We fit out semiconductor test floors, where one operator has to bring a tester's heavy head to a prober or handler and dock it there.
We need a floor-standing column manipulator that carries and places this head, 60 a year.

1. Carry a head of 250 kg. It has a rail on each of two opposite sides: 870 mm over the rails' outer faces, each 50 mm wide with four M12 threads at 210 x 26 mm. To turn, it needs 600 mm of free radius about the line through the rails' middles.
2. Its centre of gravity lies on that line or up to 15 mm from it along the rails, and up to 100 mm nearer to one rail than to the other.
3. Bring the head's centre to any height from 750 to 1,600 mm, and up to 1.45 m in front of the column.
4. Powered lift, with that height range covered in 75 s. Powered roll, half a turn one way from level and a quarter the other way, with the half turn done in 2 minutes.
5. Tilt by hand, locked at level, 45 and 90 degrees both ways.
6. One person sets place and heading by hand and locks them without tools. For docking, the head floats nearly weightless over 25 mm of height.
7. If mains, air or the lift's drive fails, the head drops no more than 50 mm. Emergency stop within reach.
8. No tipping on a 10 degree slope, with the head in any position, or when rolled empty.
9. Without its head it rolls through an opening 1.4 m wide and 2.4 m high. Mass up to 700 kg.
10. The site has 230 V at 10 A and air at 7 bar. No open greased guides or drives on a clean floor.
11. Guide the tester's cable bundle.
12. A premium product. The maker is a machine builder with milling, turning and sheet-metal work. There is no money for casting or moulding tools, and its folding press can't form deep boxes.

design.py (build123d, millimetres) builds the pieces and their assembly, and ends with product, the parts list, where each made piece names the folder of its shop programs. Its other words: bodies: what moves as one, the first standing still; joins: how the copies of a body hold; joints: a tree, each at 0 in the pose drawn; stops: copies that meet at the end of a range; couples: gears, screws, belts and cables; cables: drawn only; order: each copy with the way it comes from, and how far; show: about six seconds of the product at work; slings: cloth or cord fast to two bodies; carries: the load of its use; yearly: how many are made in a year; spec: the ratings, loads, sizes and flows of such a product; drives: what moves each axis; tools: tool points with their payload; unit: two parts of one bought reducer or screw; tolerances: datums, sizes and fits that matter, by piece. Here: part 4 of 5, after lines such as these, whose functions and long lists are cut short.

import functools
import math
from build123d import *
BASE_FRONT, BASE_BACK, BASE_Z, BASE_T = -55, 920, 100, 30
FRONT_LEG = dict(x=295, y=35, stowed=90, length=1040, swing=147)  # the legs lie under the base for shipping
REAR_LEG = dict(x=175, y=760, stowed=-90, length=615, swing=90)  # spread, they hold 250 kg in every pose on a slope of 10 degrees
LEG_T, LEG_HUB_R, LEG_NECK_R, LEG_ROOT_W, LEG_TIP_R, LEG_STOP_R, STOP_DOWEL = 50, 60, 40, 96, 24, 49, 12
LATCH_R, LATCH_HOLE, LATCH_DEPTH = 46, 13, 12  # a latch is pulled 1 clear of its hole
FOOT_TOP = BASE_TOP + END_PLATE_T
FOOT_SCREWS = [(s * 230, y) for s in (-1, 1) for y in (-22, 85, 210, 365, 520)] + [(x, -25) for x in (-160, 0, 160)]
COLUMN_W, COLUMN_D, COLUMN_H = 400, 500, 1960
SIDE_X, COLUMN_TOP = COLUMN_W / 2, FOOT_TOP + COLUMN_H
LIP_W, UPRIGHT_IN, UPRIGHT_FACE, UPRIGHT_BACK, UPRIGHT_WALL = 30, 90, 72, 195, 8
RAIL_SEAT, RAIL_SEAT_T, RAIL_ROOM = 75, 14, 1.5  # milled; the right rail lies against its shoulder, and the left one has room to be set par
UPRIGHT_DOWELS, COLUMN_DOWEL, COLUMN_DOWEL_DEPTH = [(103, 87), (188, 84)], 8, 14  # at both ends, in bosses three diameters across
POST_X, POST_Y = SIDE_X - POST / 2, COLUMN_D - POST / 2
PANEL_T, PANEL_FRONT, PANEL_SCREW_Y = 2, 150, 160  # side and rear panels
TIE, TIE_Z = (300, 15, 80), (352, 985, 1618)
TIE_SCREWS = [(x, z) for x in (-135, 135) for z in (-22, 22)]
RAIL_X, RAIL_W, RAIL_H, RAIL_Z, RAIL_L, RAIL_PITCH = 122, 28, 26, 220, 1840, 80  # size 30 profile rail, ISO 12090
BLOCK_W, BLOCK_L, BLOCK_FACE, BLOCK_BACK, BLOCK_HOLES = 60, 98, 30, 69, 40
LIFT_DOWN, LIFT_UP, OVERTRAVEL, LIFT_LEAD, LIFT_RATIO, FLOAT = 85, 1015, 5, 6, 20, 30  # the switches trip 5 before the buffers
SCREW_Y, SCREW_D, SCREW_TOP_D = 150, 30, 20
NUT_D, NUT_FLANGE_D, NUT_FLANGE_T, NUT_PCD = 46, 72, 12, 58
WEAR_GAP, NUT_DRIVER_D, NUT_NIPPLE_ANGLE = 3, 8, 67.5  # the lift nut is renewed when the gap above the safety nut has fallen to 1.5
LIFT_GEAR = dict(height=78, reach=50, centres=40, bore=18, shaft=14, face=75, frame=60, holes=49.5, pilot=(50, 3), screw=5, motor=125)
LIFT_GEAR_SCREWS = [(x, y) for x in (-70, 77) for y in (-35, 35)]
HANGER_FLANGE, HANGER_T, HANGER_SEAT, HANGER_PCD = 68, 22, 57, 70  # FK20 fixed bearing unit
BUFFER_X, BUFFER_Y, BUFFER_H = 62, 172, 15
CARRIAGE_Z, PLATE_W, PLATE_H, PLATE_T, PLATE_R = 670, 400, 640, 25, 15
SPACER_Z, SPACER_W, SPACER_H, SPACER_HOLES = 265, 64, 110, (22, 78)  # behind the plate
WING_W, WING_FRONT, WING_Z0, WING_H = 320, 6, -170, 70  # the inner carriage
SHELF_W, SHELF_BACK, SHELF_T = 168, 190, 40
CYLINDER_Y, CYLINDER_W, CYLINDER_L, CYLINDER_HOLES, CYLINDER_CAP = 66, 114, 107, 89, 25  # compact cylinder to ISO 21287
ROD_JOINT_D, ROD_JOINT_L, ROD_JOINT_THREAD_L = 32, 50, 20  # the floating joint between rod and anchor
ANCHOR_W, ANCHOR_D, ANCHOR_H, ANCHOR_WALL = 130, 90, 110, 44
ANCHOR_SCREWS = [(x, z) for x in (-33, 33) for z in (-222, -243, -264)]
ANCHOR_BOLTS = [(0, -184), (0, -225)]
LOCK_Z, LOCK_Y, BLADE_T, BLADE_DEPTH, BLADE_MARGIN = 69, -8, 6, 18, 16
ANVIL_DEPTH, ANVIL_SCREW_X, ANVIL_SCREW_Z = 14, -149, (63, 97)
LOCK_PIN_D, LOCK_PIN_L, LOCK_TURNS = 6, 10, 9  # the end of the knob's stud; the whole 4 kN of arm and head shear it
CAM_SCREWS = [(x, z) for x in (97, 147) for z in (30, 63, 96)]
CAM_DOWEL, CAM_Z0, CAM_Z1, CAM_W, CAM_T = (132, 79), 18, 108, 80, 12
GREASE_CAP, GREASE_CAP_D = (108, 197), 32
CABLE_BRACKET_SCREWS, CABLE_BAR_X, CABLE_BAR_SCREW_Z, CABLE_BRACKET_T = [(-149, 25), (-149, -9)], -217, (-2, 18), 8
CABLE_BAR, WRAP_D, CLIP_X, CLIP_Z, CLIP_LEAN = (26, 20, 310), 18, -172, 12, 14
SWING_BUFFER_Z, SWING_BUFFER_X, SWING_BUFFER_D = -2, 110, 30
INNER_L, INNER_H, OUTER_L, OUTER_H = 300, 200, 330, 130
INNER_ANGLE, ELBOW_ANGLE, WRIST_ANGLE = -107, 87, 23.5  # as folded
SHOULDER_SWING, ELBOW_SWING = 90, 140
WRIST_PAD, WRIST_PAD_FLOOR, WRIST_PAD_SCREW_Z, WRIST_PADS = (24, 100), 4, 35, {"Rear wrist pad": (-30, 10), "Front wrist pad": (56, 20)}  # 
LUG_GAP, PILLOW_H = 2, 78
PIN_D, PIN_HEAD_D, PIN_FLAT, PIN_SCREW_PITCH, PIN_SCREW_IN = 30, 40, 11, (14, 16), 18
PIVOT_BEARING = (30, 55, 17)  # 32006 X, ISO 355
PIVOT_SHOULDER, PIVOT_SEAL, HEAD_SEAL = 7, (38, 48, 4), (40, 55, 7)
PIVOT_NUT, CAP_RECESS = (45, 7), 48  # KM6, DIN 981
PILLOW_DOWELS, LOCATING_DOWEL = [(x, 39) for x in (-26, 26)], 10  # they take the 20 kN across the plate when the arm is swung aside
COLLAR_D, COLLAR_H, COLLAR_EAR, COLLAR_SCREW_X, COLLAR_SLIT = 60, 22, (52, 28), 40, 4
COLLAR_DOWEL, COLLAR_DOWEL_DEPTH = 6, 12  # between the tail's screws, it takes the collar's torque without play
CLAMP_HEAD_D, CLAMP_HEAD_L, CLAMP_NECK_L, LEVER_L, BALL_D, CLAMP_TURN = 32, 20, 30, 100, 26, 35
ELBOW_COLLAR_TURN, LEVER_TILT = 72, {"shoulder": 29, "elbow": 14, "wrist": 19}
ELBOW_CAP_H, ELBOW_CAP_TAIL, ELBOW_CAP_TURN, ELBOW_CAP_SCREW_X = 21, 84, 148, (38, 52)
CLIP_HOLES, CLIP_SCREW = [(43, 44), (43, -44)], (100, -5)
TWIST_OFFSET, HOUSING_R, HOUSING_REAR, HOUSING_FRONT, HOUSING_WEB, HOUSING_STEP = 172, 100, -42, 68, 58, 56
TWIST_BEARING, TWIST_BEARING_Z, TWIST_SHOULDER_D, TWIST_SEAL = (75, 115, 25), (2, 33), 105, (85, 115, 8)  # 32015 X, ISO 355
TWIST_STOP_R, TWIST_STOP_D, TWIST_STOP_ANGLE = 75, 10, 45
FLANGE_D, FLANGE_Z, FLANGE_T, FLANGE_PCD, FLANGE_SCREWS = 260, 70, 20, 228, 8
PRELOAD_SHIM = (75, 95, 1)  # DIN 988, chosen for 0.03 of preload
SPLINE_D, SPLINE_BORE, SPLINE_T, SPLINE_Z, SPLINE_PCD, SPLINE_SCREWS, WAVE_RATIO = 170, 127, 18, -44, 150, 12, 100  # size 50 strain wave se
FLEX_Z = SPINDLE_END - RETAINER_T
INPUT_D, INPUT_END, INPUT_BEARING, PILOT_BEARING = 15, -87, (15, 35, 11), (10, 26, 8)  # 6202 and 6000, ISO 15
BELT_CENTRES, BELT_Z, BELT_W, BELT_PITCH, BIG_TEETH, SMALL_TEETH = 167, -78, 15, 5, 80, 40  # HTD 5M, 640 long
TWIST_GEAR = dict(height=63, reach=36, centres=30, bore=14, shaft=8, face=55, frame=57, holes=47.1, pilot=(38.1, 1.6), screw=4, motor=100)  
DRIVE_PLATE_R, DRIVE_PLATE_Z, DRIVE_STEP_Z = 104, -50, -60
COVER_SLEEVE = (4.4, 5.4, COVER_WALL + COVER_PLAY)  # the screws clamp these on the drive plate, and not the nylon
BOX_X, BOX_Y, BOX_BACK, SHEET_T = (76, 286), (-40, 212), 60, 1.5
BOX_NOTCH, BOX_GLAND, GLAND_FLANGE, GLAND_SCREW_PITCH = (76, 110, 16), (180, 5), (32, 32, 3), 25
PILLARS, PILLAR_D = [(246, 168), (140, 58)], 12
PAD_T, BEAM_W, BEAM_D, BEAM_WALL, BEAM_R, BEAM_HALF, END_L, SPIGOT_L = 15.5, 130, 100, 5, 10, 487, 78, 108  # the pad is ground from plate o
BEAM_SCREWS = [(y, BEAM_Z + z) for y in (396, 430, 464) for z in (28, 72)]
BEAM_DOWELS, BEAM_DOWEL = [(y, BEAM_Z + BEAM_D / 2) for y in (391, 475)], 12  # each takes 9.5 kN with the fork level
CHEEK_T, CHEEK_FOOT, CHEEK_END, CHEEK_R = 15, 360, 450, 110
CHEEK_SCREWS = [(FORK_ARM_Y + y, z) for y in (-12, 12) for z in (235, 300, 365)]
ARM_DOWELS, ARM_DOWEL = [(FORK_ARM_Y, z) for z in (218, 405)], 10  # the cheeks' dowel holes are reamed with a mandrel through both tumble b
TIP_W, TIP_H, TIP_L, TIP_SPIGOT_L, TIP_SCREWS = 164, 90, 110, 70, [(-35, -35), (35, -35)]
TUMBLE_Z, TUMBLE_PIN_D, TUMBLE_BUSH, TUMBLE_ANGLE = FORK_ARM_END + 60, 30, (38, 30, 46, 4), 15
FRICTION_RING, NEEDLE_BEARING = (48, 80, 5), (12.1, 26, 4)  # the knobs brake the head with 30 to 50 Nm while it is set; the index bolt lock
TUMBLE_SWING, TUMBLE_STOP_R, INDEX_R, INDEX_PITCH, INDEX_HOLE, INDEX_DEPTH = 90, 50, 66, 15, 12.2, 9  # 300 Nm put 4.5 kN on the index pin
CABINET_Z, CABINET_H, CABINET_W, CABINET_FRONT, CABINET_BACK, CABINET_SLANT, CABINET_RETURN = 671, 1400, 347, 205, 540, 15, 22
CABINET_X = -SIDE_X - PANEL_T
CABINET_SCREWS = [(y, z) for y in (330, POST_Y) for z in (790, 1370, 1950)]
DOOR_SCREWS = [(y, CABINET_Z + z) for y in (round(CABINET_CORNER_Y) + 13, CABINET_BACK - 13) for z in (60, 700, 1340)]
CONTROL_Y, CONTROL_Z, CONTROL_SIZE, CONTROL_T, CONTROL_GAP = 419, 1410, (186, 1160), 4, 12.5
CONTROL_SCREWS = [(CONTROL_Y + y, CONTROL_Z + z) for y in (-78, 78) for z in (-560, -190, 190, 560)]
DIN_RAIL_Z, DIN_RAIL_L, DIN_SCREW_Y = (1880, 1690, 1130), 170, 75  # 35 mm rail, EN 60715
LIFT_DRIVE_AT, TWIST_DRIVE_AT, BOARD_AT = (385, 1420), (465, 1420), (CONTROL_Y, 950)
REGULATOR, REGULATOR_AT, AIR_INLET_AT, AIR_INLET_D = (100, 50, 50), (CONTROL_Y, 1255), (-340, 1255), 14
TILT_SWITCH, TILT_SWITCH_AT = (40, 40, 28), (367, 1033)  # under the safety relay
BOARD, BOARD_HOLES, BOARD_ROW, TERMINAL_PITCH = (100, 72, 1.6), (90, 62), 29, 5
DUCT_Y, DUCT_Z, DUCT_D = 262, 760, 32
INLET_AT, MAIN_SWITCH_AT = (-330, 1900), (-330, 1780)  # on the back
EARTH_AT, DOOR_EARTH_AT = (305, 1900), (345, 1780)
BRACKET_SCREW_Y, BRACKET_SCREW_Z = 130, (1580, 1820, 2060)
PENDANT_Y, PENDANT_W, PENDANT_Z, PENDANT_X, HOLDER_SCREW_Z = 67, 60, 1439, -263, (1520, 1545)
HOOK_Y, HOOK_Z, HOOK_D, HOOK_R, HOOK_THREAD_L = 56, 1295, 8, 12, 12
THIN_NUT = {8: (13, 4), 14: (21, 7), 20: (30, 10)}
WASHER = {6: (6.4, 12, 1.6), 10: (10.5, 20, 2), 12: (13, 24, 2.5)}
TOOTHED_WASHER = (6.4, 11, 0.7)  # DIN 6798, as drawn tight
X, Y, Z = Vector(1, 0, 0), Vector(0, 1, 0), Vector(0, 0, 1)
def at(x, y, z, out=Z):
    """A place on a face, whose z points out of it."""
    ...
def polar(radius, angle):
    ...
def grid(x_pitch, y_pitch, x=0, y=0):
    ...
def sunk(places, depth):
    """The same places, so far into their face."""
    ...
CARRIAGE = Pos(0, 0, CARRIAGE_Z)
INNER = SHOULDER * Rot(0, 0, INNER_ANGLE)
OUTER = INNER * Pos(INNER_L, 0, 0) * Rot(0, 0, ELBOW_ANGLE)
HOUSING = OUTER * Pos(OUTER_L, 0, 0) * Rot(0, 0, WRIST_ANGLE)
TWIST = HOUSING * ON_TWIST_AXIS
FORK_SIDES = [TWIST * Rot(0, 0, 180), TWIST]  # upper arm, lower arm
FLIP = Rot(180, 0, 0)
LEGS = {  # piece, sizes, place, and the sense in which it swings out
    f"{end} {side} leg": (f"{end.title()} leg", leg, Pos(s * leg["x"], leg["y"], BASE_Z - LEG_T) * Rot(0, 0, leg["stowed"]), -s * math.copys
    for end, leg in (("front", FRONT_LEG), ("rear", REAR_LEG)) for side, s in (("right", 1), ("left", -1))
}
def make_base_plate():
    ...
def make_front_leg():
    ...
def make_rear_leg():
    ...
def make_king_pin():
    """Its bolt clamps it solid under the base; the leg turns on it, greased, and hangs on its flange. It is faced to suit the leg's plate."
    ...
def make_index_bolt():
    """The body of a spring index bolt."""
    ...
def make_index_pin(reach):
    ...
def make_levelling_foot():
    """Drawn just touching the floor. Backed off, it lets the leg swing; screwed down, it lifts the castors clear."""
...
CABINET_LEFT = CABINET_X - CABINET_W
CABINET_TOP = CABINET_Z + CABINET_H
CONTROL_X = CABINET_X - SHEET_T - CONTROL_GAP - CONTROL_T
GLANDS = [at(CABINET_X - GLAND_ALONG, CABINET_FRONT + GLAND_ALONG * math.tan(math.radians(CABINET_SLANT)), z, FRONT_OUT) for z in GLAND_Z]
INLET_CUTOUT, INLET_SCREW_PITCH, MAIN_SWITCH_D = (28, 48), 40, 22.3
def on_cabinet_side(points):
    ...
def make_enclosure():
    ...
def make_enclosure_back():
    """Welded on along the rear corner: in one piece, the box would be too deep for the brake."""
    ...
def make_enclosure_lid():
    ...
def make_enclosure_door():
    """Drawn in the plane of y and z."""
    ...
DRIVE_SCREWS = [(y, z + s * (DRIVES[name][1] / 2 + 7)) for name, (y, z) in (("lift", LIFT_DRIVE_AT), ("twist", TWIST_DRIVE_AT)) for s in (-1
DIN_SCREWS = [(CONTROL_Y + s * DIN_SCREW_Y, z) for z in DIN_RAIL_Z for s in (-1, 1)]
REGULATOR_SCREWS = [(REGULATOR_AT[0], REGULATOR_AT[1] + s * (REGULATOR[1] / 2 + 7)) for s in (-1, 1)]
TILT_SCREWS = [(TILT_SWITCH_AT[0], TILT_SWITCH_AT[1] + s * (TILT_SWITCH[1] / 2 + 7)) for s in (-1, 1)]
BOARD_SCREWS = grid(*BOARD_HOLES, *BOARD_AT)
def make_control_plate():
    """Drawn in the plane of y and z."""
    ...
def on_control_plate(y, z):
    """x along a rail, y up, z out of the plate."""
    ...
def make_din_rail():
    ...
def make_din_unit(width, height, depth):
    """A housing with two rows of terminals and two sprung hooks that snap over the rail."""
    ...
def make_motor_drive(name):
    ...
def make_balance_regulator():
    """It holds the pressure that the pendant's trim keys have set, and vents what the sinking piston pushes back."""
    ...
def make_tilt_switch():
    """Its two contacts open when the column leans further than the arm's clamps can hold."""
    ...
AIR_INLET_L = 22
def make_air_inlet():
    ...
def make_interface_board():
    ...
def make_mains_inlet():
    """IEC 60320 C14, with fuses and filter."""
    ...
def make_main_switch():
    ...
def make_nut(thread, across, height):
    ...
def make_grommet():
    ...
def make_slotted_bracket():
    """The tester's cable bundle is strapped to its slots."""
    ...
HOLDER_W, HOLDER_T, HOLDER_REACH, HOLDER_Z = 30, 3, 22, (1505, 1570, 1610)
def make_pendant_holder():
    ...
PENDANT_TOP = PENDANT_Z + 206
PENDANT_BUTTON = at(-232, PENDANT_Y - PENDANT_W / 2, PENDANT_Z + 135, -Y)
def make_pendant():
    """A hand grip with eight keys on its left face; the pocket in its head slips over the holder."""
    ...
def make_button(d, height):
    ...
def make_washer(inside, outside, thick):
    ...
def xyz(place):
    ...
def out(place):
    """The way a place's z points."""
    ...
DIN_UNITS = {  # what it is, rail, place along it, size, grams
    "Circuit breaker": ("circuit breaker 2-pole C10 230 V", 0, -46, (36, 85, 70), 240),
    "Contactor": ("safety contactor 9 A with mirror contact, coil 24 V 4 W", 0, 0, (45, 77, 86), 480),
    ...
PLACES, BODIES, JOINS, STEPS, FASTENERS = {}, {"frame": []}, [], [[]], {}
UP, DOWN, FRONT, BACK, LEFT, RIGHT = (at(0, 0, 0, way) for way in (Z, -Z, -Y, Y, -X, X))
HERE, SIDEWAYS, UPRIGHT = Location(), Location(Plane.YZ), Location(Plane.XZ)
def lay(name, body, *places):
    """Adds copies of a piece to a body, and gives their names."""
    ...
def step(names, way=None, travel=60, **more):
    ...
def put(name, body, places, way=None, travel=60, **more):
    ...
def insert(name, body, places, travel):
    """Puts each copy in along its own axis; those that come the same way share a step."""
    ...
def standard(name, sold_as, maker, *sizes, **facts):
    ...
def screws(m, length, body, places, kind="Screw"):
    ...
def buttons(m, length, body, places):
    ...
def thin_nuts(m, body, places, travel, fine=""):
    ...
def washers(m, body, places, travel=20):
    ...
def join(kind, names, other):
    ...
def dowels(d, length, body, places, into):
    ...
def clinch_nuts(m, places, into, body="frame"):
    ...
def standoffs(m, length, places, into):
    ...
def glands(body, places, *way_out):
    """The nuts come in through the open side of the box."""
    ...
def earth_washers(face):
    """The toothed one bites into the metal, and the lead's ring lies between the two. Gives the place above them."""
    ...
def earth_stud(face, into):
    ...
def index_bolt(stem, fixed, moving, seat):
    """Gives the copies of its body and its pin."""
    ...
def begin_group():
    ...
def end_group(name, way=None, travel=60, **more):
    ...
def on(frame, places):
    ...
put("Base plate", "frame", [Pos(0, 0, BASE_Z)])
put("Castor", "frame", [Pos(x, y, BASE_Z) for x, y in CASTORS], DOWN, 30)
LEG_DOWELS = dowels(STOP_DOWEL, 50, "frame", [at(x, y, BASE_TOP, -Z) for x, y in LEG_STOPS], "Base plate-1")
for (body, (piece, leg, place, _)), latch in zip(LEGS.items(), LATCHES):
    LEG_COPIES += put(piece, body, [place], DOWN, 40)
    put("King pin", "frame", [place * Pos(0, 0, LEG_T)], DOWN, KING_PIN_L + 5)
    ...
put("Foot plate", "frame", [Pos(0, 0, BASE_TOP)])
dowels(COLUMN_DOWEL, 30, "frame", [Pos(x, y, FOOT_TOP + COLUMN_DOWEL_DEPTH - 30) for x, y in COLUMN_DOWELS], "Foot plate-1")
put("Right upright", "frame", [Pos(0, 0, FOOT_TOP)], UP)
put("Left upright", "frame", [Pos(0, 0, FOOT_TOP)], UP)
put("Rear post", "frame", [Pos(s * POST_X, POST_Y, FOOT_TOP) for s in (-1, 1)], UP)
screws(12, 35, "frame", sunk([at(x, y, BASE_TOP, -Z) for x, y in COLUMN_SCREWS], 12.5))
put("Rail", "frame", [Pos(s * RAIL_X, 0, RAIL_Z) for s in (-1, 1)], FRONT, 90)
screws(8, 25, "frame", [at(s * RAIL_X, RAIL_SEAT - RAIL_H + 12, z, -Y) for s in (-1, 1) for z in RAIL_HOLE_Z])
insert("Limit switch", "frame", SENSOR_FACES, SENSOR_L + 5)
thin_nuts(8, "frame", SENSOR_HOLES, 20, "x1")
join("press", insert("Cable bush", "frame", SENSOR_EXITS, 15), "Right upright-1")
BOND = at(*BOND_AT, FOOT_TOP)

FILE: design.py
screws(6, 16, "frame", [earth_washers(BOND)])
end_group("column", UP, 60)
screws(10, 25, "frame", sunk([at(x, y, FOOT_TOP) for x, y in FOOT_SCREWS], 10.5))

# ---- Lift drive
LIFT_AXIS = Pos(0, SCREW_Y, FOOT_TOP)
LIFT_MOTOR = LIFT_AXIS * on_worm(LIFT_GEAR, LIFT_GEAR["face"])


def gear_motor(name, gear, frame, body, wheel_body):
    """A worm gearbox with its motor flanged on."""
    motor, low = frame * on_worm(gear, gear["face"]), name.lower()
    step(lay(f"{name} gearbox", body, frame) + lay(f"{name} worm wheel", wheel_body, frame) + lay(f"{name} worm", f"{low} rotor", motor))
    step(lay(f"{name} motor", body, motor) + lay(f"{name} rotor", f"{low} rotor", motor), motor, 40)
    screws(gear["screw"], 16, body, [motor * p * Pos(0, 0, 7) for p in motor_screws(gear)])


begin_group()
gear_motor("Lift", LIFT_GEAR, LIFT_AXIS, "frame", "lift screw")
end_group("lift gear motor", UP, COLUMN_H + 20)
screws(8, 25, "frame", [LIFT_AXIS * at(x, y, 10) for x, y in LIFT_GEAR_SCREWS])

for body, z in (("carriage", -SPACER_Z), ("inner carriage", WING_Z), ("carriage", SPACER_Z)):
    put("Guide block", body, [CARRIAGE * Pos(s * RAIL_X, 0, z) for s in (-1, 1)], UP, COLUMN_TOP - CARRIAGE_Z - z + 60)
NUT_SEAT = CARRIAGE * Pos(0, SCREW_Y, WING_Z0)
step(lay("Lift screw", "lift screw", Pos(0, SCREW_Y, 0)) + lay("Lift nut", "inner carriage", NUT_SEAT) + lay("Safety nut", "inner carriage", NUT_SEAT * Pos(0, 0, -NUT_FLANGE_T - WEAR_GAP)), UP, 100)

# ---- Inner carriage and float
begin_group()
put("Nut shelf", "inner carriage", [CARRIAGE])
put("Inner carriage", "inner carriage", [CARRIAGE], FRONT)
screws(10, 30, "inner carriage", [CARRIAGE * at(x, WING_FRONT + 10.5, z, -Y) for x, z in SHELF_SCREWS])
put("Lock blade", "inner carriage", [CARRIAGE * Pos(BLADE_X - BLADE_T, 0, 0) * SIDEWAYS], LEFT)
screws(6, 16, "inner carriage", [CARRIAGE * at(BLADE_X - BLADE_T, y, z, -X) for y, z in BLADE_SCREWS], "Countersunk screw")
end_group("inner carriage", UP, 1700)
screws(8, 25, "inner carriage", [CARRIAGE * at(x, WING_FRONT + 9, z, -Y) for x, z in WING_SCREWS])
screws(6, 50, "inner carriage", on(NUT_SEAT, sunk(NUT_THREADS, -SHELF_T)))
FLOAT_SEAT = CARRIAGE * CYLINDER
step(lay("Float cylinder", "inner carriage", FLOAT_SEAT) + lay("Float piston", "carriage", FLOAT_SEAT) + lay("Float switch", "inner carriage", *on(FLOAT_SEAT, FLOAT_SWITCHES)), path=[[0, 0, SHELF_T + 5], [0, -200, 0]])
screws(8, 120, "inner carriage", [FLOAT_SEAT * at(x, y, CYLINDER_L) for x, y in CYLINDER_SCREWS])
insert("Floating joint", "carriage", [FLOAT_SEAT * ROD_END], ROD_JOINT_THREAD_L + 5)
put("Rod anchor", "carriage", [CARRIAGE], FRONT, 120)
ROD_SCREW = [FLOAT_SEAT * ROD_END * Pos(0, 0, ANCHOR_H)]
washers(12, "carriage", ROD_SCREW)
screws(12, 80, "carriage", sunk(ROD_SCREW, -WASHER[12][2]))  # it is drawn tight last, when the anchor is fast to the plate
put("Spacer", "carriage", [CARRIAGE * Pos(x, 0, z) for x, z in SPACERS], FRONT)
screws(8, 25, "carriage", [CARRIAGE * at(x, 15, z, -Y) for centre in SPACERS for x, z in grid(BLOCK_HOLES, BLOCK_HOLES, *centre)])

# ---- Ties, top plate and the screw's hanger
TIES = [Pos(0, 0, TIE_Z[0]), Pos(0, 0, TIE_Z[1]), Pos(0, 0, TIE_Z[2]) * Rot(0, 180, 0)]
for k, tie in enumerate(TIES):
    begin_group()
    put("Cross tie", "frame", [tie * Pos(0, UPRIGHT_BACK + TIE[1] / 2, 0)])
    if k != 1:
        put("Buffer block", "frame", [tie * Pos(BUFFER_X, 0, 0)], FRONT)
        screws(8, 30, "frame", [tie * at(x, UPRIGHT_BACK + TIE[1], z, Y) for x, z in BUFFER_BLOCK_SCREWS])
        insert("Lift buffer", "frame", [tie * at(BUFFER_X, BUFFER_Y, BUFFER_RISE)], 15)
    end_group(f"tie {k + 1}", BACK, 100)
    screws(6, 25, "frame", [tie * at(x, UPRIGHT_BACK + TIE[1], z, Y) for x, z in TIE_SCREWS])
begin_group()
put("Top plate", "frame", [Pos(0, 0, COLUMN_TOP)])
insert("Cable clip", "frame", [HOSE_CLIP], 10)
buttons(5, 8, "frame", sunk([HOSE_CLIP], -2))
end_group("top plate", UP, 110)
dowels(COLUMN_DOWEL, 30, "frame", [Pos(x, y, COLUMN_TOP - COLUMN_DOWEL_DEPTH) for x, y in COLUMN_DOWELS], "Top plate-1")
screws(12, 35, "frame", sunk([at(x, y, HANGER_Z) for x, y in COLUMN_SCREWS], 12.5))
HANGER = Pos(0, SCREW_Y, HANGER_Z)
step(lay("Screw bearing housing", "frame", HANGER) + lay("Screw bearing", "lift screw", HANGER), UP, 80)
screws(6, 25, "frame", [at(x, y, HANGER_Z + HANGER_T - 10) for x, y in HANGER_SCREWS])
insert("Screw locknut", "lift screw", [HANGER * Pos(0, 0, HANGER_T + 1)], 20)

# ---- Carriage plate
begin_group()
put("Carriage plate", "carriage", [CARRIAGE])
dowels(LOCATING_DOWEL, 35, "carriage", on(CARRIAGE, sunk(on_plate(PILLOW_PINS), 17)), "Carriage plate-1")
put("Pillow block", "carriage", PILLOWS, FRONT)
screws(12, 35, "carriage", sunk([CARRIAGE * at(x, 0, z, Y) for x, z in PILLOW_BOLTS], 12.5))
buttons(6, 10, "carriage", [pillow * p for pillow in PILLOWS for p in sunk(PILLOW_PLUGS, 3.5)])
put("Lock anvil", "carriage", [CARRIAGE], BACK)
screws(6, 25, "carriage", on(CARRIAGE, sunk(on_plate([(ANVIL_SCREW_X, z) for z in ANVIL_SCREW_Z]), 6.5)))
put("Switch cam", "carriage", [CARRIAGE], BACK)
dowels(LOCATING_DOWEL, 35, "carriage", on(CARRIAGE, sunk(on_plate([CAM_DOWEL]), 36)), "Carriage plate-1")
screws(6, 30, "carriage", on(CARRIAGE, sunk(on_plate(CAM_SCREWS), 6.5)))
put("Float catch", "carriage", [CARRIAGE * Pos(x, 0, z) for x, z in CATCHES], BACK)
dowels(LOCATING_DOWEL, 35, "carriage", on(CARRIAGE, sunk(on_plate(CATCHES), 36)), "Carriage plate-1")
screws(8, 30, "carriage", on(CARRIAGE, sunk(on_plate(CATCH_SCREWS), 8.5)))
put("Bellows bar", "carriage", [CARRIAGE * Pos(x, 0, z) for x, z in BELLOWS_SCREWS], BACK)
screws(8, 30, "carriage", on(CARRIAGE, sunk(on_plate(BELLOWS_SCREWS), 8.5)))
insert("Swing buffer", "carriage", on(CARRIAGE, on_plate(SWING_BUFFERS)), 15)
insert("Grease cap", "carriage", on(CARRIAGE, on_plate([GREASE_CAP])), 15)
put("Cable bracket", "carriage", [CARRIAGE * Pos(0, -PLATE_T, 0) * UPRIGHT], FRONT)
put("Cable bar", "carriage", [CARRIAGE], LEFT)
buttons(6, 20, "carriage", on(CARRIAGE, sunk(on_plate(CABLE_BRACKET_SCREWS + CABLE_BAR_SCREWS), -CABLE_BRACKET_T)))
CLIP = CARRIAGE * Pos(CLIP_X, -PLATE_T - CABLE_BRACKET_T, CLIP_Z) * UPRIGHT * Rot(0, 0, CLIP_LEAN)
insert("Cable clip", "carriage", [CLIP], 10)
buttons(5, 8, "carriage", sunk([CLIP], -2))
end_group("carriage plate", FRONT, 90)
screws(8, 30, "carriage", on(CARRIAGE, sunk(on_plate(PLATE_SCREWS + ANCHOR_BOLTS), 8.5)))
screws(6, 30, "carriage", on(CARRIAGE, sunk(on_plate(ANCHOR_SCREWS), 6.5)))
LOCK = CARRIAGE * at(BLADE_X - BLADE_T - LOCK_STEM, LOCK_Y, LOCK_Z, -X)
begin_group()
step(lay("Lock knob", "float lock", LOCK) + lay("Lock stud", "float lock", LOCK))
insert("Lock collar", "float lock", [LOCK * FLIP], LOCK_STEM + LOCK_PIN_L + 5)
end_group("lock knob", LEFT, 55)


# ---- Arm
def pivot(name, pin, pin_piece, half, set_screw, lugs, outer_body, inner_body, collar):
    """Seals, bearings and pin of one pivot, then its collar and lever. The pin turns with the hub; z points to its head."""
    ends, grip, face = [pin, pin * FLIP], pin_grip(half), half + LUG_GAP + (PILLOW_H if name == "shoulder" else LUG_T)
    for end, lug in zip(ends, lugs):
        insert("Pivot spacer", inner_body, [end * Pos(0, 0, half)], 90)
        join("press", insert("Pivot seal", outer_body, [end * Pos(0, 0, half + LUG_GAP + 1)], 90), lug)
        seat = end * Pos(0, 0, half + SEAT)
        step(join("press", lay("Pivot cup", outer_body, seat), lug) + lay("Pivot cone", inner_body, seat), seat, 90)
    pin_copy = insert(pin_piece, inner_body, [pin], 2 * grip + 70)[0]
    insert("Pivot locknut", inner_body, [ends[1] * Pos(0, 0, grip)], 70)
    screws(6, set_screw, inner_body, sunk(pin_screws(pin, half), -set_screw), "Set screw")
    if name != "elbow":
        join("press", insert("Pivot cap", outer_body, [ends[1] * Pos(0, 0, face)], 15), lugs[1])
    join("press", insert("Head seal", outer_body, [pin * Pos(0, 0, face - HEAD_SEAL[2] - 0.5)], 40), lugs[0])
    tail = collar * (at(*COLLAR_DOWEL_AT, COLLAR_H, -Z) if name == "elbow" else at(*COLLAR_DOWEL_AT, 0))
    dowels(COLLAR_DOWEL, 24, outer_body, sunk([tail], COLLAR_DOWEL_DEPTH), lugs[0])
    collar_copy = put("Clamp collar", outer_body, [collar], pin, 40)[0]
    screws(6, 35, outer_body, [collar * (at(x, y, 0, -Z) if name == "elbow" else at(x, y, COLLAR_H)) for x, y in COLLAR_ANCHORS])
    run, rise = polar(1, LEVER_TILT[name])
    ear = collar * Location(Plane((COLLAR_SCREW_X, -COLLAR_EAR[1] / 2, COLLAR_H / 2), x_dir=(run, 0, -rise), z_dir=-Y))
    hub = ear * Pos(0, 0, WASHER[10][2])
    rod = hub * at(LEVER_SOCKET - CLAMP_HEAD_D / 2, 0, LEVER_Z, -X)
    washers(10, outer_body, [ear])  # faced to suit, so that the lever clamps at its angle
    insert("Clamp screw", f"{name} lever", [hub], CLAMP_STUD_L + 5)
    insert("Lever rod", f"{name} lever", [rod], 26)
    insert("Ball knob", f"{name} lever", [rod * Pos(0, 0, LEVER_ROD_L)], 16)
    return [collar_copy, pin_copy], hub


CLAMPS = {}
put("Inner link", "inner link", [INNER], FRONT, 120)
CLAMPS["shoulder"] = pivot("shoulder", INNER * SHOULDER_PIN, "Shoulder pin", INNER_H / 2, 30, ("Pillow block-1", "Pillow block-2"), "carriage", "inner link", PILLOWS[0] * Pos(0, 0, PILLOW_H))
for seat in on(INNER, WEB_FLANKS):
    insert("Elbow buffer", "inner link", [seat], 100)
    buttons(5, 12, "inner link", on(seat, sunk(WRIST_PAD_SCREWS, -WRIST_PAD_FLOOR)))
put("Outer link", "outer link", [OUTER], OUTER * RIGHT, 100)
CLAMPS["elbow"] = pivot("elbow", OUTER * ELBOW_PIN, "Pivot pin", OUTER_H / 2, 20, ("Inner link-1",) * 2, "inner link", "outer link", INNER * ELBOW_COLLAR)
buttons(8, 12, "outer link", [OUTER * on_outer_flank(*CLIP_SCREW)])
CAP = INNER * ELBOW_CAP
put("Elbow cap", "inner link", [CAP], UP)
screws(6, 25, "inner link", [CAP * at(x, 0, ELBOW_CAP_H - 6.5) for x in ELBOW_CAP_SCREW_X])
insert("Elbow hook", "inner link", [CAP * Location(Plane((ELBOW_HOOK_X, ELBOW_TAIL_W / 2, 8), x_dir=Z, z_dir=-Y))], 35)
insert("Hook knob", "inner link", [CAP * at(ELBOW_HOOK_X, 0, 8 + HOOK_D / 2 + 12)], 16)
begin_group()
put("Twist housing", "twist housing", [HOUSING])
for name, seat in zip(WRIST_PADS, on(HOUSING, WRIST_PAD_SEATS)):
    insert(name, "twist housing", [seat], 120)
    buttons(5, 12, "twist housing", on(seat, sunk(WRIST_PAD_SCREWS, -WRIST_PAD_FLOOR)))
buttons(4, 6, "twist housing", [HOUSING * WRIST_PLUG])
end_group("twist housing", HOUSING * RIGHT, 110)
CLAMPS["wrist"] = pivot("wrist", OUTER * WRIST_PIN, "Pivot pin", OUTER_H / 2, 30, ("Twist housing-1",) * 2, "twist housing", "outer link", HOUSING * WRIST_COLLAR)


# ---- Twist unit
def bearing(stem, rings, bodies, seat, into, travel):
    return step(join("press", lay(f"{stem} {rings[0]}", bodies[0], seat), into) + lay(f"{stem} {rings[1]}", bodies[1], seat), seat, travel)


def from_rear(z, x=0, y=0):
    return TWIST * at(x, y, z, -Z)


REAR = TWIST * FLIP
bearing("Twist", ("cup", "cone"), ("twist housing", "fork"), TWIST * Pos(0, 0, TWIST_BEARING_Z[1]), "Twist housing-1", 50)
bearing("Twist", ("cup", "cone"), ("twist housing", "fork"), from_rear(TWIST_BEARING_Z[0] + TWIST_BEARING[2]), "Twist housing-1", 80)
join("press", insert("Twist seal", "twist housing", [TWIST * Pos(0, 0, HOUSING_FRONT - TWIST_SEAL[2])], 20), "Twist housing-1")
begin_group()
put("Fork beam", "fork", [TWIST])
join("weld", put("Beam pad", "fork", [TWIST * Pos(0, 0, FLANGE_Z + FLANGE_T)], REAR), "Fork beam-1")
put("Spindle", "fork", [TWIST], REAR)
put("Flange", "fork", [TWIST], REAR, 100)
screws(10, 20, "fork", [from_rear(FLANGE_Z + 10.5, x, y) for x, y in HEAD_HOLES])
screws(12, 20, "fork", [from_rear(FLANGE_Z + 12.5, x, y) for x, y in FLANGE_HOLES])
TWIST_DOWEL = dowels(TWIST_STOP_D, 25, "fork", [from_rear(FLANGE_Z + 17, *polar(TWIST_STOP_R, TWIST_STOP_ANGLE))], "Flange-1")[0]
end_group("fork beam", TWIST, 80)
insert("Preload shim", "fork", [from_rear(TWIST_BEARING_Z[0])], 60)
begin_group()
put("Retainer", "fork", [TWIST * Pos(0, 0, FLEX_Z)])
bearing("Pilot bearing", ("outer", "inner"), ("fork", "input shaft"), from_rear(FLEX_Z + PILOT_BEARING[2]), "Retainer-1", 15)
end_group("retainer", REAR, 60)
put("Flexspline", "fork", [TWIST], REAR)
screws(10, 30, "fork", [from_rear(FLEX_Z - 4, x, y) for x, y in FLEX_HOLES])
put("Circular spline", "twist housing", [TWIST], REAR, 30)
begin_group()
put("Input shaft", "input shaft", [TWIST])
put("Key", "input shaft", [TWIST * Pos(0, 0, KEY_Z[0])], TWIST * RIGHT, 10)
put("Wave generator", "input shaft", [TWIST], REAR, 70)
end_group("input shaft", REAR, 60)
TWIST_GEARBOX = TWIST * Pos(BELT_CENTRES, 0, HOUSING_REAR)
begin_group()
put("Drive plate", "twist housing", [TWIST])
bearing("Input bearing", ("outer", "inner"), ("twist housing", "input shaft"), TWIST * Pos(0, 0, SPLINE_Z - INPUT_BEARING[2]), "Drive plate-1", 20)
begin_group()
gear_motor("Twist", TWIST_GEAR, TWIST_GEARBOX, "twist housing", "twist gear")
CAM_SWITCH = TWIST_GEARBOX * Pos(0, 0, TWIST_GEAR["height"])
step(lay("Cam switch", "twist housing", CAM_SWITCH) + lay("Cam switch shaft", "twist gear", CAM_SWITCH), TWIST, 20)
screws(6, 16, "twist housing", on(TWIST_GEARBOX, sunk(CAM_SWITCH_THREADS, -6)))
end_group("twist gear motor", TWIST, 60)
GEARBOX_SEATS = on(TWIST_GEARBOX, sunk(TWIST_GEAR_THREADS, DRIVE_STEP_Z - HOUSING_REAR))
washers(6, "twist housing", GEARBOX_SEATS)
screws(6, 30, "twist housing", sunk(GEARBOX_SEATS, -WASHER[6][2]), "Bolt")  # an open spanner reaches them under the pulley
put("Cover pillar", "twist housing", [TWIST * Pos(x, y, HOUSING_REAR) for x, y in PILLARS], TWIST, 20)
buttons(6, 20, "twist housing", [from_rear(DRIVE_PLATE_Z, *PILLARS[0])])
screws(6, 30, "twist housing", [from_rear(DRIVE_STEP_Z, *PILLARS[1])])
end_group("twist drive", REAR, 160)
screws(6, 45, "twist housing", [from_rear(DRIVE_STEP_Z, x, y) for x, y in SPLINE_HOLES])
put("Key", "input shaft", [TWIST * Pos(0, 0, KEY_Z[1])], TWIST * RIGHT, 10)
put("Large pulley", "input shaft", [TWIST], REAR, 40)
put("Small pulley", "twist gear", [TWIST * Pos(BELT_CENTRES, 0, 0)], REAR, 40)
put("Belt", "twist housing", [TWIST * Pos(0, 0, BELT_Z)], in_place="wound")  # it is endless: it goes on with the small pulley, while the gearbox is slack in its slots
for body, x in (("input shaft", 0), ("twist gear", BELT_CENTRES)):
    insert("End washer", body, [from_rear(INPUT_END - 1, x)], 10)
    screws(5, 12, body, [from_rear(INPUT_END - 2.5, x)])
put("Belt cover", "twist housing", [TWIST], REAR, 60)
insert("Cover sleeve", "twist housing", on(TWIST, sunk(cover_screws(), COVER_SLEEVE[2])), 10)
buttons(4, 10, "twist housing", on(TWIST, cover_screws()))
begin_group()
put("Motor cover", "twist housing", [TWIST])
BOX_GLAND_AT = TWIST * BOX_GLAND_SEAT
clinch_nuts(3, [BOX_GLAND_AT * p * Pos(0, 0, -SHEET_T) * FLIP for p in GLAND_SCREWS], "Motor cover-1", "twist housing")
insert("Flanged gland", "twist housing", [BOX_GLAND_AT], 15)
buttons(3, 8, "twist housing", on(BOX_GLAND_AT, sunk(GLAND_SCREWS, -GLAND_FLANGE[2])))
end_group("motor cover", path=[[38 * v for v in out(TWIST * RIGHT)], [110 * v for v in out(TWIST)]])  # it slides out from behind the flange, so the fork can stay on
buttons(6, 12, "twist housing", [TWIST * at(x, y, BOX_BACK) for x, y in PILLARS])

# ---- Fork
TUMBLES = [side * TUMBLE * Rot(0, 0, s * TUMBLE_ANGLE) for s, side in zip((-1, 1), FORK_SIDES)]
TUMBLE_HOLDS, TUMBLE_DOWELS = [], []
for side, tumble, body in zip(FORK_SIDES, TUMBLES, ("upper adapter", "lower adapter")):
    begin_group()
    put("Fork arm", "fork", [side])
    tip = put("Tip block", "fork", [side], side, 80)[0]
    buttons(10, 25, "fork", on(side, TIP_PLACES))
    inner_face = tumble * Pos(0, 0, FRICTION_RING[2]) * FLIP
    join("press", insert("Tumble bush", "fork", [inner_face, tumble * Pos(0, 0, FRICTION_RING[2] + TIP_H)], 35), tip)
    ring = join("glue", insert("Friction ring", "fork", [inner_face], 15), tip)[0]
    TUMBLE_DOWELS += dowels(STOP_DOWEL, TUMBLE_STOP_L, "fork", sunk([side * TUMBLE_STOP_SEAT], TUMBLE_STOP_DEPTH), tip)
    begin_group()
    adapter = put("Head adapter", body, [tumble])[0]
    join("press", put("Tumble pin", body, [tumble], tumble * FLIP, 200), adapter)
    end_group(body, tumble * FLIP, 130)
    TUMBLE_HOLDS.append([ring, adapter])
    insert("Thrust washer", body, [tumble * Pos(0, 0, TUMBLE_GRIP)], 30)
    insert("Needle bearing", body, [tumble * Pos(0, 0, TUMBLE_GRIP + THRUST_WASHER[2])], 30)
    insert("Tumble knob", body, [tumble * Pos(0, 0, TUMBLE_GRIP + THRUST_WASHER[2] + NEEDLE_BEARING[2])], 25)
    cheeks = put("Cheek", "fork", [side * Pos(-BEAM_W / 2 - CHEEK_T, 0, 0) * SIDEWAYS], side * LEFT, 20) + put("Cheek", "fork", [side * Pos(BEAM_W / 2, 0, 0) * SIDEWAYS], side * RIGHT, 20)
    screws(8, 25, "fork", on(side, across_beam(CHEEK_SCREWS, BEAM_W / 2 + CHEEK_T)))
    end_group(body.replace("adapter", "fork arm"), side, 110)
    put("Beam end", "fork", [side], side * BACK, SPIGOT_L + 10)
    screws(10, 40, "fork", on(side, across_beam(BEAM_SCREWS, BEAM_W / 2 + CHEEK_T)))
    for cheek, s in zip(cheeks, (-1, 1)):
        for d, length, points in ((BEAM_DOWEL, 40, BEAM_DOWELS), (ARM_DOWEL, 25, ARM_DOWELS)):
            dowels(d, length, "fork", [side * at(s * (BEAM_W / 2 + CHEEK_T - length), y, z, s * X) for y, z in points], cheek)
INDEX = FORK_SIDES[1] * INDEX_SEAT
INDEX_COPIES = index_bolt("Index", "fork", "tumble index", INDEX)

# ---- Bellows, panels, enclosure and pendant
put("Upper bellows", "carriage", [CARRIAGE * Pos(0, 0, PLATE_H / 2)], FRONT, 40)
put("Lower bellows", "carriage", [Pos(0, 0, FOOT_TOP)], FRONT, 40)
join("glue", ["Top plate-1", "Bellows bar-2"], "Upper bellows-1")  # self-adhesive hook-and-loop tape, which pulls open for service
join("glue", ["Foot plate-1", "Bellows bar-1"], "Lower bellows-1")
begin_group()
put("Left panel", "frame", [Pos(CABINET_X, 0, 0) * SIDEWAYS])
clinch_nuts(6, [at(-SIDE_X, y, z, X) for y, z in CABINET_SCREWS if y != POST_Y], "Left panel-1")
end_group("left panel", LEFT, 20)
buttons(5, 10, "frame", [at(CABINET_X, y, z, -X) for y, z in LEFT_PANEL_SCREWS])
begin_group()
put("Enclosure", "frame", [HERE])
join("weld", put("Enclosure back", "frame", [HERE], BACK), "Enclosure-1")  # TIG, stitched
join("weld", put("Enclosure lid", "frame", [Pos(0, 0, CABINET_Z)], DOWN) + put("Enclosure lid", "frame", [Pos(0, 0, CABINET_TOP - SHEET_T)], UP), "Enclosure-1")
join("weld", ["Enclosure lid-1", "Enclosure lid-2"], "Enclosure back-1")
for wall, points in (("Enclosure-1", DOOR_SCREWS[:3]), ("Enclosure back-1", DOOR_SCREWS[3:])):
    clinch_nuts(5, [at(CABINET_LEFT + SHEET_T, y, z, X) for y, z in points], wall)
INLET = Location(Plane((INLET_AT[0], CABINET_BACK, INLET_AT[1]), x_dir=-X, z_dir=Y))
INLET_SCREWS = [INLET * Pos(s * INLET_SCREW_PITCH / 2, 0, 0) for s in (-1, 1)]
clinch_nuts(3, [p * Pos(0, 0, -SHEET_T) * FLIP for p in INLET_SCREWS], "Enclosure back-1")
standoffs(5, 14, sunk(on_cabinet_side(CONTROL_SCREWS), SHEET_T), "Enclosure-1")
EARTH = on_cabinet_side([EARTH_AT])[0]
earth_stud(EARTH, "Enclosure-1")
insert("Grommet", "frame", on_cabinet_side([(DUCT_Y, DUCT_Z)]), 10)
glands("frame", GLANDS, [-20, 150, 0], [-CABINET_W, 0, 0])
end_group("enclosure", LEFT, 30)
buttons(6, 12, "frame", on_cabinet_side([(y, z) for y, z in CABINET_SCREWS if y != POST_Y]))
buttons(6, 20, "frame", on_cabinet_side([(y, z) for y, z in CABINET_SCREWS if y == POST_Y]))
begin_group()
put("Control plate", "frame", [Pos(CONTROL_X, 0, 0) * SIDEWAYS])
standoffs(3, 12, [on_control_plate(y, z) * Pos(0, 0, -CONTROL_T) for y, z in BOARD_SCREWS], "Control plate-1")
DIN_RAILS = put("DIN rail", "frame", [on_control_plate(CONTROL_Y, z) for z in DIN_RAIL_Z], LEFT)
buttons(4, 6, "frame", [on_control_plate(y, z) * Pos(0, 0, 1) for y, z in DIN_SCREWS])
for name, (_, rail, along, *_) in DIN_UNITS.items():
    join("snap", put(name, "frame", [on_control_plate(CONTROL_Y - along, DIN_RAIL_Z[rail])], LEFT, 20), DIN_RAILS[rail])
put("Lift drive", "frame", [on_control_plate(*LIFT_DRIVE_AT)], LEFT)
put("Twist drive", "frame", [on_control_plate(*TWIST_DRIVE_AT)], LEFT)
put("Balance regulator", "frame", [on_control_plate(*REGULATOR_AT)], LEFT)
put("Tilt switch", "frame", [on_control_plate(*TILT_SWITCH_AT)], LEFT)
buttons(4, 8, "frame", [on_control_plate(y, z) * Pos(0, 0, 3) for y, z in DRIVE_SCREWS + REGULATOR_SCREWS + TILT_SCREWS])
put("Interface board", "frame", [on_control_plate(*BOARD_AT) * Pos(0, 0, 12 - CONTROL_T)], LEFT)
buttons(3, 8, "frame", [on_control_plate(y, z) * Pos(0, 0, 12 - CONTROL_T + BOARD[2]) for y, z in BOARD_SCREWS])
end_group("controls", LEFT, 360)
buttons(5, 10, "frame", [on_control_plate(y, z) for y, z in CONTROL_SCREWS])
insert("Mains inlet", "frame", [INLET], 65)
buttons(3, 8, "frame", sunk(INLET_SCREWS, -3))
MAIN_SWITCH = at(MAIN_SWITCH_AT[0], CABINET_BACK, MAIN_SWITCH_AT[1], Y)
insert("Main switch", "frame", [MAIN_SWITCH], 65)
put("Switch nut", "frame", [MAIN_SWITCH * Pos(0, 0, -SHEET_T) * FLIP], path=[[0, -60, 0], [-CABINET_W, 0, 0]])
AIR_INLET = at(AIR_INLET_AT[0], CABINET_BACK, AIR_INLET_AT[1], Y)
insert("Air inlet", "frame", [AIR_INLET], AIR_INLET_L + 5)
put(standard("Inlet nut", "ISO4035 M14x1", make_nut, AIR_INLET_D, *THIN_NUT[AIR_INLET_D]), "frame", [AIR_INLET * Pos(0, 0, -SHEET_T) * FLIP], path=[[0, -AIR_INLET_L - 5, 0], [-CABINET_W, 0, 0]])
begin_group()
put("Enclosure door", "frame", [Pos(CABINET_LEFT - SHEET_T, 0, 0) * SIDEWAYS])
DOOR_EARTH = at(CABINET_LEFT, *DOOR_EARTH_AT, X)
earth_stud(DOOR_EARTH, "Enclosure door-1")
end_group("door", LEFT, 60)
buttons(5, 10, "frame", [at(CABINET_LEFT - SHEET_T, y, z, -X) for y, z in DOOR_SCREWS])
put("Right panel", "frame", [Pos(SIDE_X, 0, 0) * SIDEWAYS], RIGHT, 20)

buttons(5, 10, "frame", [at(SIDE_X + PANEL_T, y, z, X) for y, z in SIDE_PANEL_SCREWS])
put("Rear panel", "frame", [Pos(0, COLUMN_D + PANEL_T, 0) * UPRIGHT], BACK, 20)
buttons(5, 10, "frame", [at(x, COLUMN_D + PANEL_T, z, Y) for x, z in REAR_PANEL_SCREWS])
put("Slotted bracket", "frame", [HERE], LEFT, 20)
put("Pendant holder", "frame", [HERE], LEFT, 20)
buttons(5, 10, "frame", [at(CABINET_X, BRACKET_SCREW_Y, z, -X) for z in BRACKET_SCREW_Z] + [at(-SIDE_X - HOLDER_T, PENDANT_Y, z, -X) for z in HOLDER_SCREW_Z])
begin_group()
put("Pendant hook", "frame", [Location(Plane((UPRIGHT_WALL - SIDE_X, HOOK_Y, HOOK_Z), x_dir=Z, z_dir=-X))])
thin_nuts(HOOK_D, "frame", [at(-SIDE_X - THIN_NUT[HOOK_D][1], HOOK_Y, HOOK_Z, X)], 20)
end_group("pendant hook", LEFT, 15)
STOP_SEAT = at(PENDANT_X, PENDANT_Y, PENDANT_TOP)
step(lay("Pendant", "frame", HERE) + lay("Stop collar", "frame", STOP_SEAT) + lay("Stop button", "frame", STOP_SEAT * Pos(0, 0, 22)) + lay("Enabling button", "frame", PENDANT_BUTTON), UP, 50)
JOINS.append(["Pendant-1", "Pendant holder-1", "rests"])


def copies(name, shape=None):
    shape = shape or FASTENERS[name]()
    return [place * shape for place in PLACES[name]]


if __name__ == "__main__":
    assembly = Compound(children=[
        *copies("Base plate", make_base_plate()),  # Base plate
        *copies("Castor", make_castor()),  # Castor
        *copies("Front leg", make_front_leg()),  # Front leg
        *copies("Levelling foot", make_levelling_foot()),  # Levelling foot
        *copies("King pin", make_king_pin()),  # King pin
        *copies("Latch body", make_index_bolt()),  # Latch body
        *copies("Latch pin", make_index_pin(BASE_T + LATCH_DEPTH)),  # Latch pin
        *copies("Rear leg", make_rear_leg()),  # Rear leg
        *copies("Foot plate", make_foot_plate()),  # Foot plate
        *copies("Right upright", make_right_upright()),  # Right upright
        *copies("Left upright", make_left_upright()),  # Left upright
        *copies("Rear post", make_rear_post()),  # Rear post
        *copies("Rail", make_rail()),  # Rail
        *copies("Limit switch", make_limit_switch()),  # Limit switch
        *copies("Cable bush", make_cable_bush()),  # Cable bush
        *copies("Toothed washer", make_washer(*TOOTHED_WASHER)),  # Toothed washer
        *copies("Lift gearbox", make_lift_gearbox()),  # Lift gearbox
        *copies("Lift worm wheel", gear_wheel(LIFT_GEAR)),  # Lift worm wheel
        *copies("Lift worm", gear_worm(LIFT_GEAR)),  # Lift worm
        *copies("Lift motor", motor_body(LIFT_GEAR)),  # Lift motor
        *copies("Lift rotor", motor_rotor(LIFT_GEAR)),  # Lift rotor
        *copies("Guide block", make_guide_block()),  # Guide block
        *copies("Lift screw", make_lift_screw()),  # Lift screw
        *copies("Lift nut", make_lift_nut()),  # Lift nut
        *copies("Safety nut", make_safety_nut()),  # Safety nut
        *copies("Nut shelf", make_nut_shelf()),  # Nut shelf
        *copies("Inner carriage", make_inner_carriage()),  # Inner carriage
        *copies("Lock blade", make_lock_blade()),  # Lock blade
        *copies("Float cylinder", make_float_cylinder()),  # Float cylinder
        *copies("Float piston", make_float_piston()),  # Float piston
        *copies("Float switch", make_float_switch()),  # Float switch
        *copies("Floating joint", make_floating_joint()),  # Floating joint
        *copies("Rod anchor", make_rod_anchor()),  # Rod anchor
        *copies("Spacer", make_spacer()),  # Spacer
        *copies("Cross tie", make_cross_tie()),  # Cross tie
        *copies("Buffer block", make_buffer_block()),  # Buffer block
        *copies("Lift buffer", make_buffer(25, BUFFER_H)),  # Lift buffer
        *copies("Top plate", make_top_plate()),  # Top plate
        *copies("Screw bearing housing", make_hanger_housing()),  # Screw bearing housing
        *copies("Screw bearing", make_hanger_sleeve()),  # Screw bearing
        *copies("Screw locknut", make_locknut(SCREW_TOP_D, 32, 10)),  # Screw locknut
        *copies("Carriage plate", make_carriage_plate()),  # Carriage plate
        *copies("Pillow block", make_pillow_block()),  # Pillow block
        *copies("Lock anvil", make_lock_anvil()),  # Lock anvil
        *copies("Switch cam", make_switch_cam()),  # Switch cam
        *copies("Float catch", make_float_catch()),  # Float catch
        *copies("Bellows bar", make_bellows_bar()),  # Bellows bar
        *copies("Swing buffer", make_buffer(SWING_BUFFER_D, SWING_BUFFER_H)),  # Swing buffer
        *copies("Grease cap", make_grease_cap()),  # Grease cap
        *copies("Cable bracket", make_cable_bracket()),  # Cable bracket
        *copies("Cable bar", make_cable_bar()),  # Cable bar
        *copies("Cable clip", make_cable_clip()),  # Cable clip
        *copies("Lock knob", make_star_knob(LOCK_GRIP_D, 8, 0, LOCK_NECK)),  # Lock knob
        *copies("Lock stud", make_lock_stud()),  # Lock stud
        *copies("Lock collar", make_lock_collar()),  # Lock collar
        *copies("Inner link", make_inner_link()),  # Inner link
        *copies("Pivot spacer", make_pivot_spacer()),  # Pivot spacer
        *copies("Pivot seal", make_seal(PIVOT_SEAL)),  # Pivot seal
        *copies("Pivot cup", taper_bearing(PIVOT_BEARING, "cup")),  # Pivot cup
        *copies("Pivot cone", taper_bearing(PIVOT_BEARING, "cone")),  # Pivot cone
        *copies("Shoulder pin", make_shoulder_pin()),  # Shoulder pin
        *copies("Pivot locknut", make_locknut(PIN_D, *PIVOT_NUT)),  # Pivot locknut
        *copies("Pivot cap", make_pivot_cap()),  # Pivot cap
        *copies("Head seal", make_seal(HEAD_SEAL)),  # Head seal
        *copies("Clamp collar", make_clamp_collar()),  # Clamp collar
        *copies("Clamp screw", make_clamp_screw()),  # Clamp screw
        *copies("Lever rod", make_lever_rod()),  # Lever rod
        *copies("Ball knob", make_ball_knob()),  # Ball knob
        *copies("Elbow buffer", make_elbow_buffer()),  # Elbow buffer
        *copies("Outer link", make_outer_link()),  # Outer link
        *copies("Pivot pin", make_pivot_pin()),  # Pivot pin
        *copies("Elbow cap", make_elbow_cap()),  # Elbow cap
        *copies("Elbow hook", make_elbow_hook()),  # Elbow hook
        *copies("Hook knob", make_star_knob(25, 6, 12, 5)),  # Hook knob
        *copies("Twist housing", make_twist_housing()),  # Twist housing
        *copies("Rear wrist pad", make_wrist_pad("Rear wrist pad")),  # Rear wrist pad
        *copies("Front wrist pad", make_wrist_pad("Front wrist pad")),  # Front wrist pad
        *copies("Twist cup", taper_bearing(TWIST_BEARING, "cup")),  # Twist cup
        *copies("Twist cone", taper_bearing(TWIST_BEARING, "cone")),  # Twist cone
        *copies("Twist seal", make_seal(TWIST_SEAL)),  # Twist seal
        *copies("Fork beam", make_fork_beam()),  # Fork beam
        *copies("Beam pad", make_beam_pad()),  # Beam pad
        *copies("Spindle", make_spindle()),  # Spindle
        *copies("Flange", make_flange()),  # Flange
        *copies("Preload shim", make_washer(*PRELOAD_SHIM)),  # Preload shim
        *copies("Retainer", make_retainer()),  # Retainer
        *copies("Pilot bearing outer", ball_bearing(PILOT_BEARING, "outer")),  # Pilot bearing outer
        *copies("Pilot bearing inner", ball_bearing(PILOT_BEARING, "inner")),  # Pilot bearing inner
        *copies("Flexspline", make_flexspline()),  # Flexspline
        *copies("Circular spline", make_circular_spline()),  # Circular spline
        *copies("Input shaft", make_input_shaft()),  # Input shaft
        *copies("Key", make_key()),  # Key
        *copies("Wave generator", make_wave_generator()),  # Wave generator
        *copies("Drive plate", make_drive_plate()),  # Drive plate
        *copies("Input bearing outer", ball_bearing(INPUT_BEARING, "outer")),  # Input bearing outer
        *copies("Input bearing inner", ball_bearing(INPUT_BEARING, "inner")),  # Input bearing inner
        *copies("Twist gearbox", make_twist_gearbox()),  # Twist gearbox
        *copies("Twist worm wheel", make_twist_gear_output()),  # Twist worm wheel
        *copies("Twist worm", gear_worm(TWIST_GEAR)),  # Twist worm
        *copies("Twist motor", motor_body(TWIST_GEAR)),  # Twist motor
        *copies("Twist rotor", motor_rotor(TWIST_GEAR)),  # Twist rotor
        *copies("Cam switch", make_cam_switch()),  # Cam switch
        *copies("Cam switch shaft", make_cam_switch_shaft()),  # Cam switch shaft
        *copies("Cover pillar", make_cover_pillar()),  # Cover pillar
        *copies("Large pulley", make_large_pulley()),  # Large pulley
        *copies("Small pulley", make_small_pulley()),  # Small pulley
        *copies("Belt", make_belt()),  # Belt
        *copies("End washer", make_end_washer()),  # End washer
        *copies("Belt cover", make_belt_cover()),  # Belt cover
        *copies("Cover sleeve", make_washer(*COVER_SLEEVE)),  # Cover sleeve
        *copies("Motor cover", make_motor_cover()),  # Motor cover
        *copies("Flanged gland", make_flanged_gland()),  # Flanged gland
        *copies("Fork arm", make_fork_arm()),  # Fork arm
        *copies("Tip block", make_tip_block()),  # Tip block
        *copies("Tumble bush", make_bush(TUMBLE_PIN_D, *TUMBLE_BUSH)),  # Tumble bush
        *copies("Friction ring", make_washer(*FRICTION_RING)),  # Friction ring
        *copies("Head adapter", make_head_adapter()),  # Head adapter
        *copies("Tumble pin", make_tumble_pin()),  # Tumble pin
        *copies("Thrust washer", make_washer(*THRUST_WASHER)),  # Thrust washer
        *copies("Needle bearing", make_washer(*NEEDLE_BEARING)),  # Needle bearing
        *copies("Tumble knob", make_star_knob(40, 12, 0, 10)),  # Tumble knob
        *copies("Cheek", make_cheek()),  # Cheek
        *copies("Beam end", make_beam_end()),  # Beam end
        *copies("Index body", make_index_bolt()),  # Index body
        *copies("Index pin", make_index_pin(INDEX_REACH)),  # Index pin
        *copies("Upper bellows", make_upper_bellows()),  # Upper bellows
        *copies("Lower bellows", make_lower_bellows()),  # Lower bellows
        *copies("Left panel", make_left_panel()),  # Left panel
        *copies("Enclosure", make_enclosure()),  # Enclosure
        *copies("Enclosure back", make_enclosure_back()),  # Enclosure back
        *copies("Enclosure lid", make_enclosure_lid()),  # Enclosure lid
        *copies("Grommet", make_grommet()),  # Grommet
        *copies("Control plate", make_control_plate()),  # Control plate
        *copies("DIN rail", make_din_rail()),  # DIN rail
        *copies("Circuit breaker", make_din_unit(*DIN_UNITS["Circuit breaker"][3])),  # Circuit breaker
        *copies("Contactor", make_din_unit(*DIN_UNITS["Contactor"][3])),  # Contactor
        *copies("Terminals", make_din_unit(*DIN_UNITS["Terminals"][3])),  # Terminals
        *copies("Power supply", make_din_unit(*DIN_UNITS["Power supply"][3])),  # Power supply
        *copies("Branch breaker", make_din_unit(*DIN_UNITS["Branch breaker"][3])),  # Branch breaker
        *copies("Logic controller", make_din_unit(*DIN_UNITS["Logic controller"][3])),  # Logic controller
        *copies("Safety relay", make_din_unit(*DIN_UNITS["Safety relay"][3])),  # Safety relay
        *copies("Lift drive", make_motor_drive("lift")),  # Lift drive
        *copies("Twist drive", make_motor_drive("twist")),  # Twist drive
        *copies("Balance regulator", make_balance_regulator()),  # Balance regulator
        *copies("Tilt switch", make_tilt_switch()),  # Tilt switch
        *copies("Interface board", make_interface_board()),  # Interface board
        *copies("Mains inlet", make_mains_inlet()),  # Mains inlet
        *copies("Main switch", make_main_switch()),  # Main switch
        *copies("Switch nut", make_nut(22, 28, 6)),  # Switch nut
        *copies("Air inlet", make_air_inlet()),  # Air inlet
        *copies("Enclosure door", make_enclosure_door()),  # Enclosure door
        *copies("Right panel", make_right_panel()),  # Right panel
        *copies("Rear panel", make_rear_panel()),  # Rear panel
        *copies("Slotted bracket", make_slotted_bracket()),  # Slotted bracket
        *copies("Pendant holder", make_pendant_holder()),  # Pendant holder
        *copies("Pendant hook", make_pendant_hook()),  # Pendant hook
        *copies("Pendant", make_pendant()),  # Pendant
        *copies("Stop collar", make_button(26, 22)),  # Stop collar
        *copies("Stop button", make_button(32, 21)),  # Stop button
        *copies("Enabling button", make_button(24, 10)),  # Enabling button
        *copies("Dowel 12x50"),  # Dowel 12x50
        *copies("Thin nut M20"),  # Thin nut M20
        *copies("Bolt M20x90"),  # Bolt M20x90
        *copies("Screw M12x35"),  # Screw M12x35
        *copies("Screw M8x25"),  # Screw M8x25
        *copies("Thin nut M8x1"),  # Thin nut M8x1
        *copies("Washer M6"),  # Washer M6
        *copies("Screw M6x16"),  # Screw M6x16
        *copies("Screw M10x25"),  # Screw M10x25
        *copies("Screw M5x16"),  # Screw M5x16
        *copies("Screw M10x30"),  # Screw M10x30
        *copies("Countersunk screw M6x16"),  # Countersunk screw M6x16
        *copies("Screw M6x50"),  # Screw M6x50
        *copies("Screw M8x30"),  # Screw M8x30
        *copies("Screw M6x25"),  # Screw M6x25
        *copies("Dowel 10x35"),  # Dowel 10x35
        *copies("Button screw M6x10"),  # Button screw M6x10
        *copies("Screw M6x30"),  # Screw M6x30
        *copies("Button screw M6x20"),  # Button screw M6x20
        *copies("Button screw M5x8"),  # Button screw M5x8
        *copies("Set screw M6x30"),  # Set screw M6x30
        *copies("Screw M6x35"),  # Screw M6x35
        *copies("Washer M10"),  # Washer M10
        *copies("Set screw M6x20"),  # Set screw M6x20
        *copies("Button screw M8x12"),  # Button screw M8x12
        *copies("Screw M10x20"),  # Screw M10x20
        *copies("Screw M12x20"),  # Screw M12x20
        *copies("Dowel 10x25"),  # Dowel 10x25
        *copies("Screw M4x16"),  # Screw M4x16
        *copies("Bolt M6x30"),  # Bolt M6x30
        *copies("Screw M6x45"),  # Screw M6x45
        *copies("Screw M5x12"),  # Screw M5x12
        *copies("Button screw M4x10"),  # Button screw M4x10
        *copies("Gland M16"),  # Gland M16
        *copies("Gland nut"),  # Gland nut
        *copies("Button screw M6x12"),  # Button screw M6x12
        *copies("Button screw M10x25"),  # Button screw M10x25
        *copies("Screw M10x40"),  # Screw M10x40
        *copies("Clinch nut M6"),  # Clinch nut M6
        *copies("Button screw M5x10"),  # Button screw M5x10
        *copies("Clinch nut M5"),  # Clinch nut M5
        *copies("Clinch nut M3"),  # Clinch nut M3
        *copies("Standoff M5x14"),  # Standoff M5x14
        *copies("Earth stud"),  # Earth stud
        *copies("Nut M6"),  # Nut M6
        *copies("Standoff M3x12"),  # Standoff M3x12
        *copies("Button screw M4x6"),  # Button screw M4x6
        *copies("Button screw M4x8"),  # Button screw M4x8
        *copies("Button screw M3x8"),  # Button screw M3x8
        *copies("Thin nut M8"),  # Thin nut M8
        *copies("Dowel 8x30"),  # Dowel 8x30
        *copies("Screw M8x120"),  # Screw M8x120
        *copies("Washer M12"),  # Washer M12
        *copies("Screw M12x80"),  # Screw M12x80
        *copies("Dowel 6x24"),  # Dowel 6x24
        *copies("Button screw M5x12"),  # Button screw M5x12
        *copies("Dowel 12x40"),  # Dowel 12x40
        *copies("Inlet nut"),  # Inlet nut
    ])


# ================================================================ Joints

def joint(name, kind, on_body, moves, place, span=None, **more):
    return {"name": name, "type": kind, "on": on_body, "moves": moves, "at": xyz(place), "axis": out(place), **({"range": list(span)} if span else {}), **more}


SHOULDER_RANGE = (-90 - SHOULDER_SWING - INNER_ANGLE, SHOULDER_SWING - 90 - INNER_ANGLE)
ELBOW_RANGE = (-ELBOW_SWING - ELBOW_ANGLE, ELBOW_SWING - ELBOW_ANGLE)
WRIST_RANGE = (WRIST_SWING[0] - WRIST_ANGLE, WRIST_SWING[1] - WRIST_ANGLE)
LIFT_RANGE = (-LIFT_DOWN - OVERTRAVEL, LIFT_UP + OVERTRAVEL)

FRONT_SPREAD, REAR_SPREAD = ({name: leg["swing"] for name, (_, leg, _, _) in LEGS.items() if leg is end} for end in (FRONT_LEG, REAR_LEG))
RAISED = {**FRONT_SPREAD, **REAR_SPREAD, "lift": 300}
RELEASED = {f"{name} lever": CLAMP_TURN for name in CLAMPS}
UNLATCHED, UNINDEXED = {f"{name}'s latch": LATCH_DEPTH + 1 for name in LEGS}, {"tumble index": INDEX_DEPTH + 1}
UNLOCKED = {"float lock": 360 * LOCK_TURNS}
TUMBLE_RANGES = {f"{arm} tumble": (-TUMBLE_SWING - s * TUMBLE_ANGLE, TUMBLE_SWING - s * TUMBLE_ANGLE) for arm, s in (("upper", -1), ("lower", 1))}
AHEAD = {"wrist": -90 - WRIST_ANGLE, "elbow": -ELBOW_ANGLE, "shoulder": -90 - INNER_ANGLE}  # arm straight out, fork in line with it

JOINTS = [
    # The controller stops the lift when a float switch tells that the head has landed or hangs fast, and lets it below the parked height only with the fork level
    joint("lift", "slide", "frame", "inner carriage", CARRIAGE * Pos(0, RAIL_SEAT - RAIL_H, WING_Z), LIFT_RANGE, after={**FRONT_SPREAD, **REAR_SPREAD, **RELEASED, **AHEAD}),
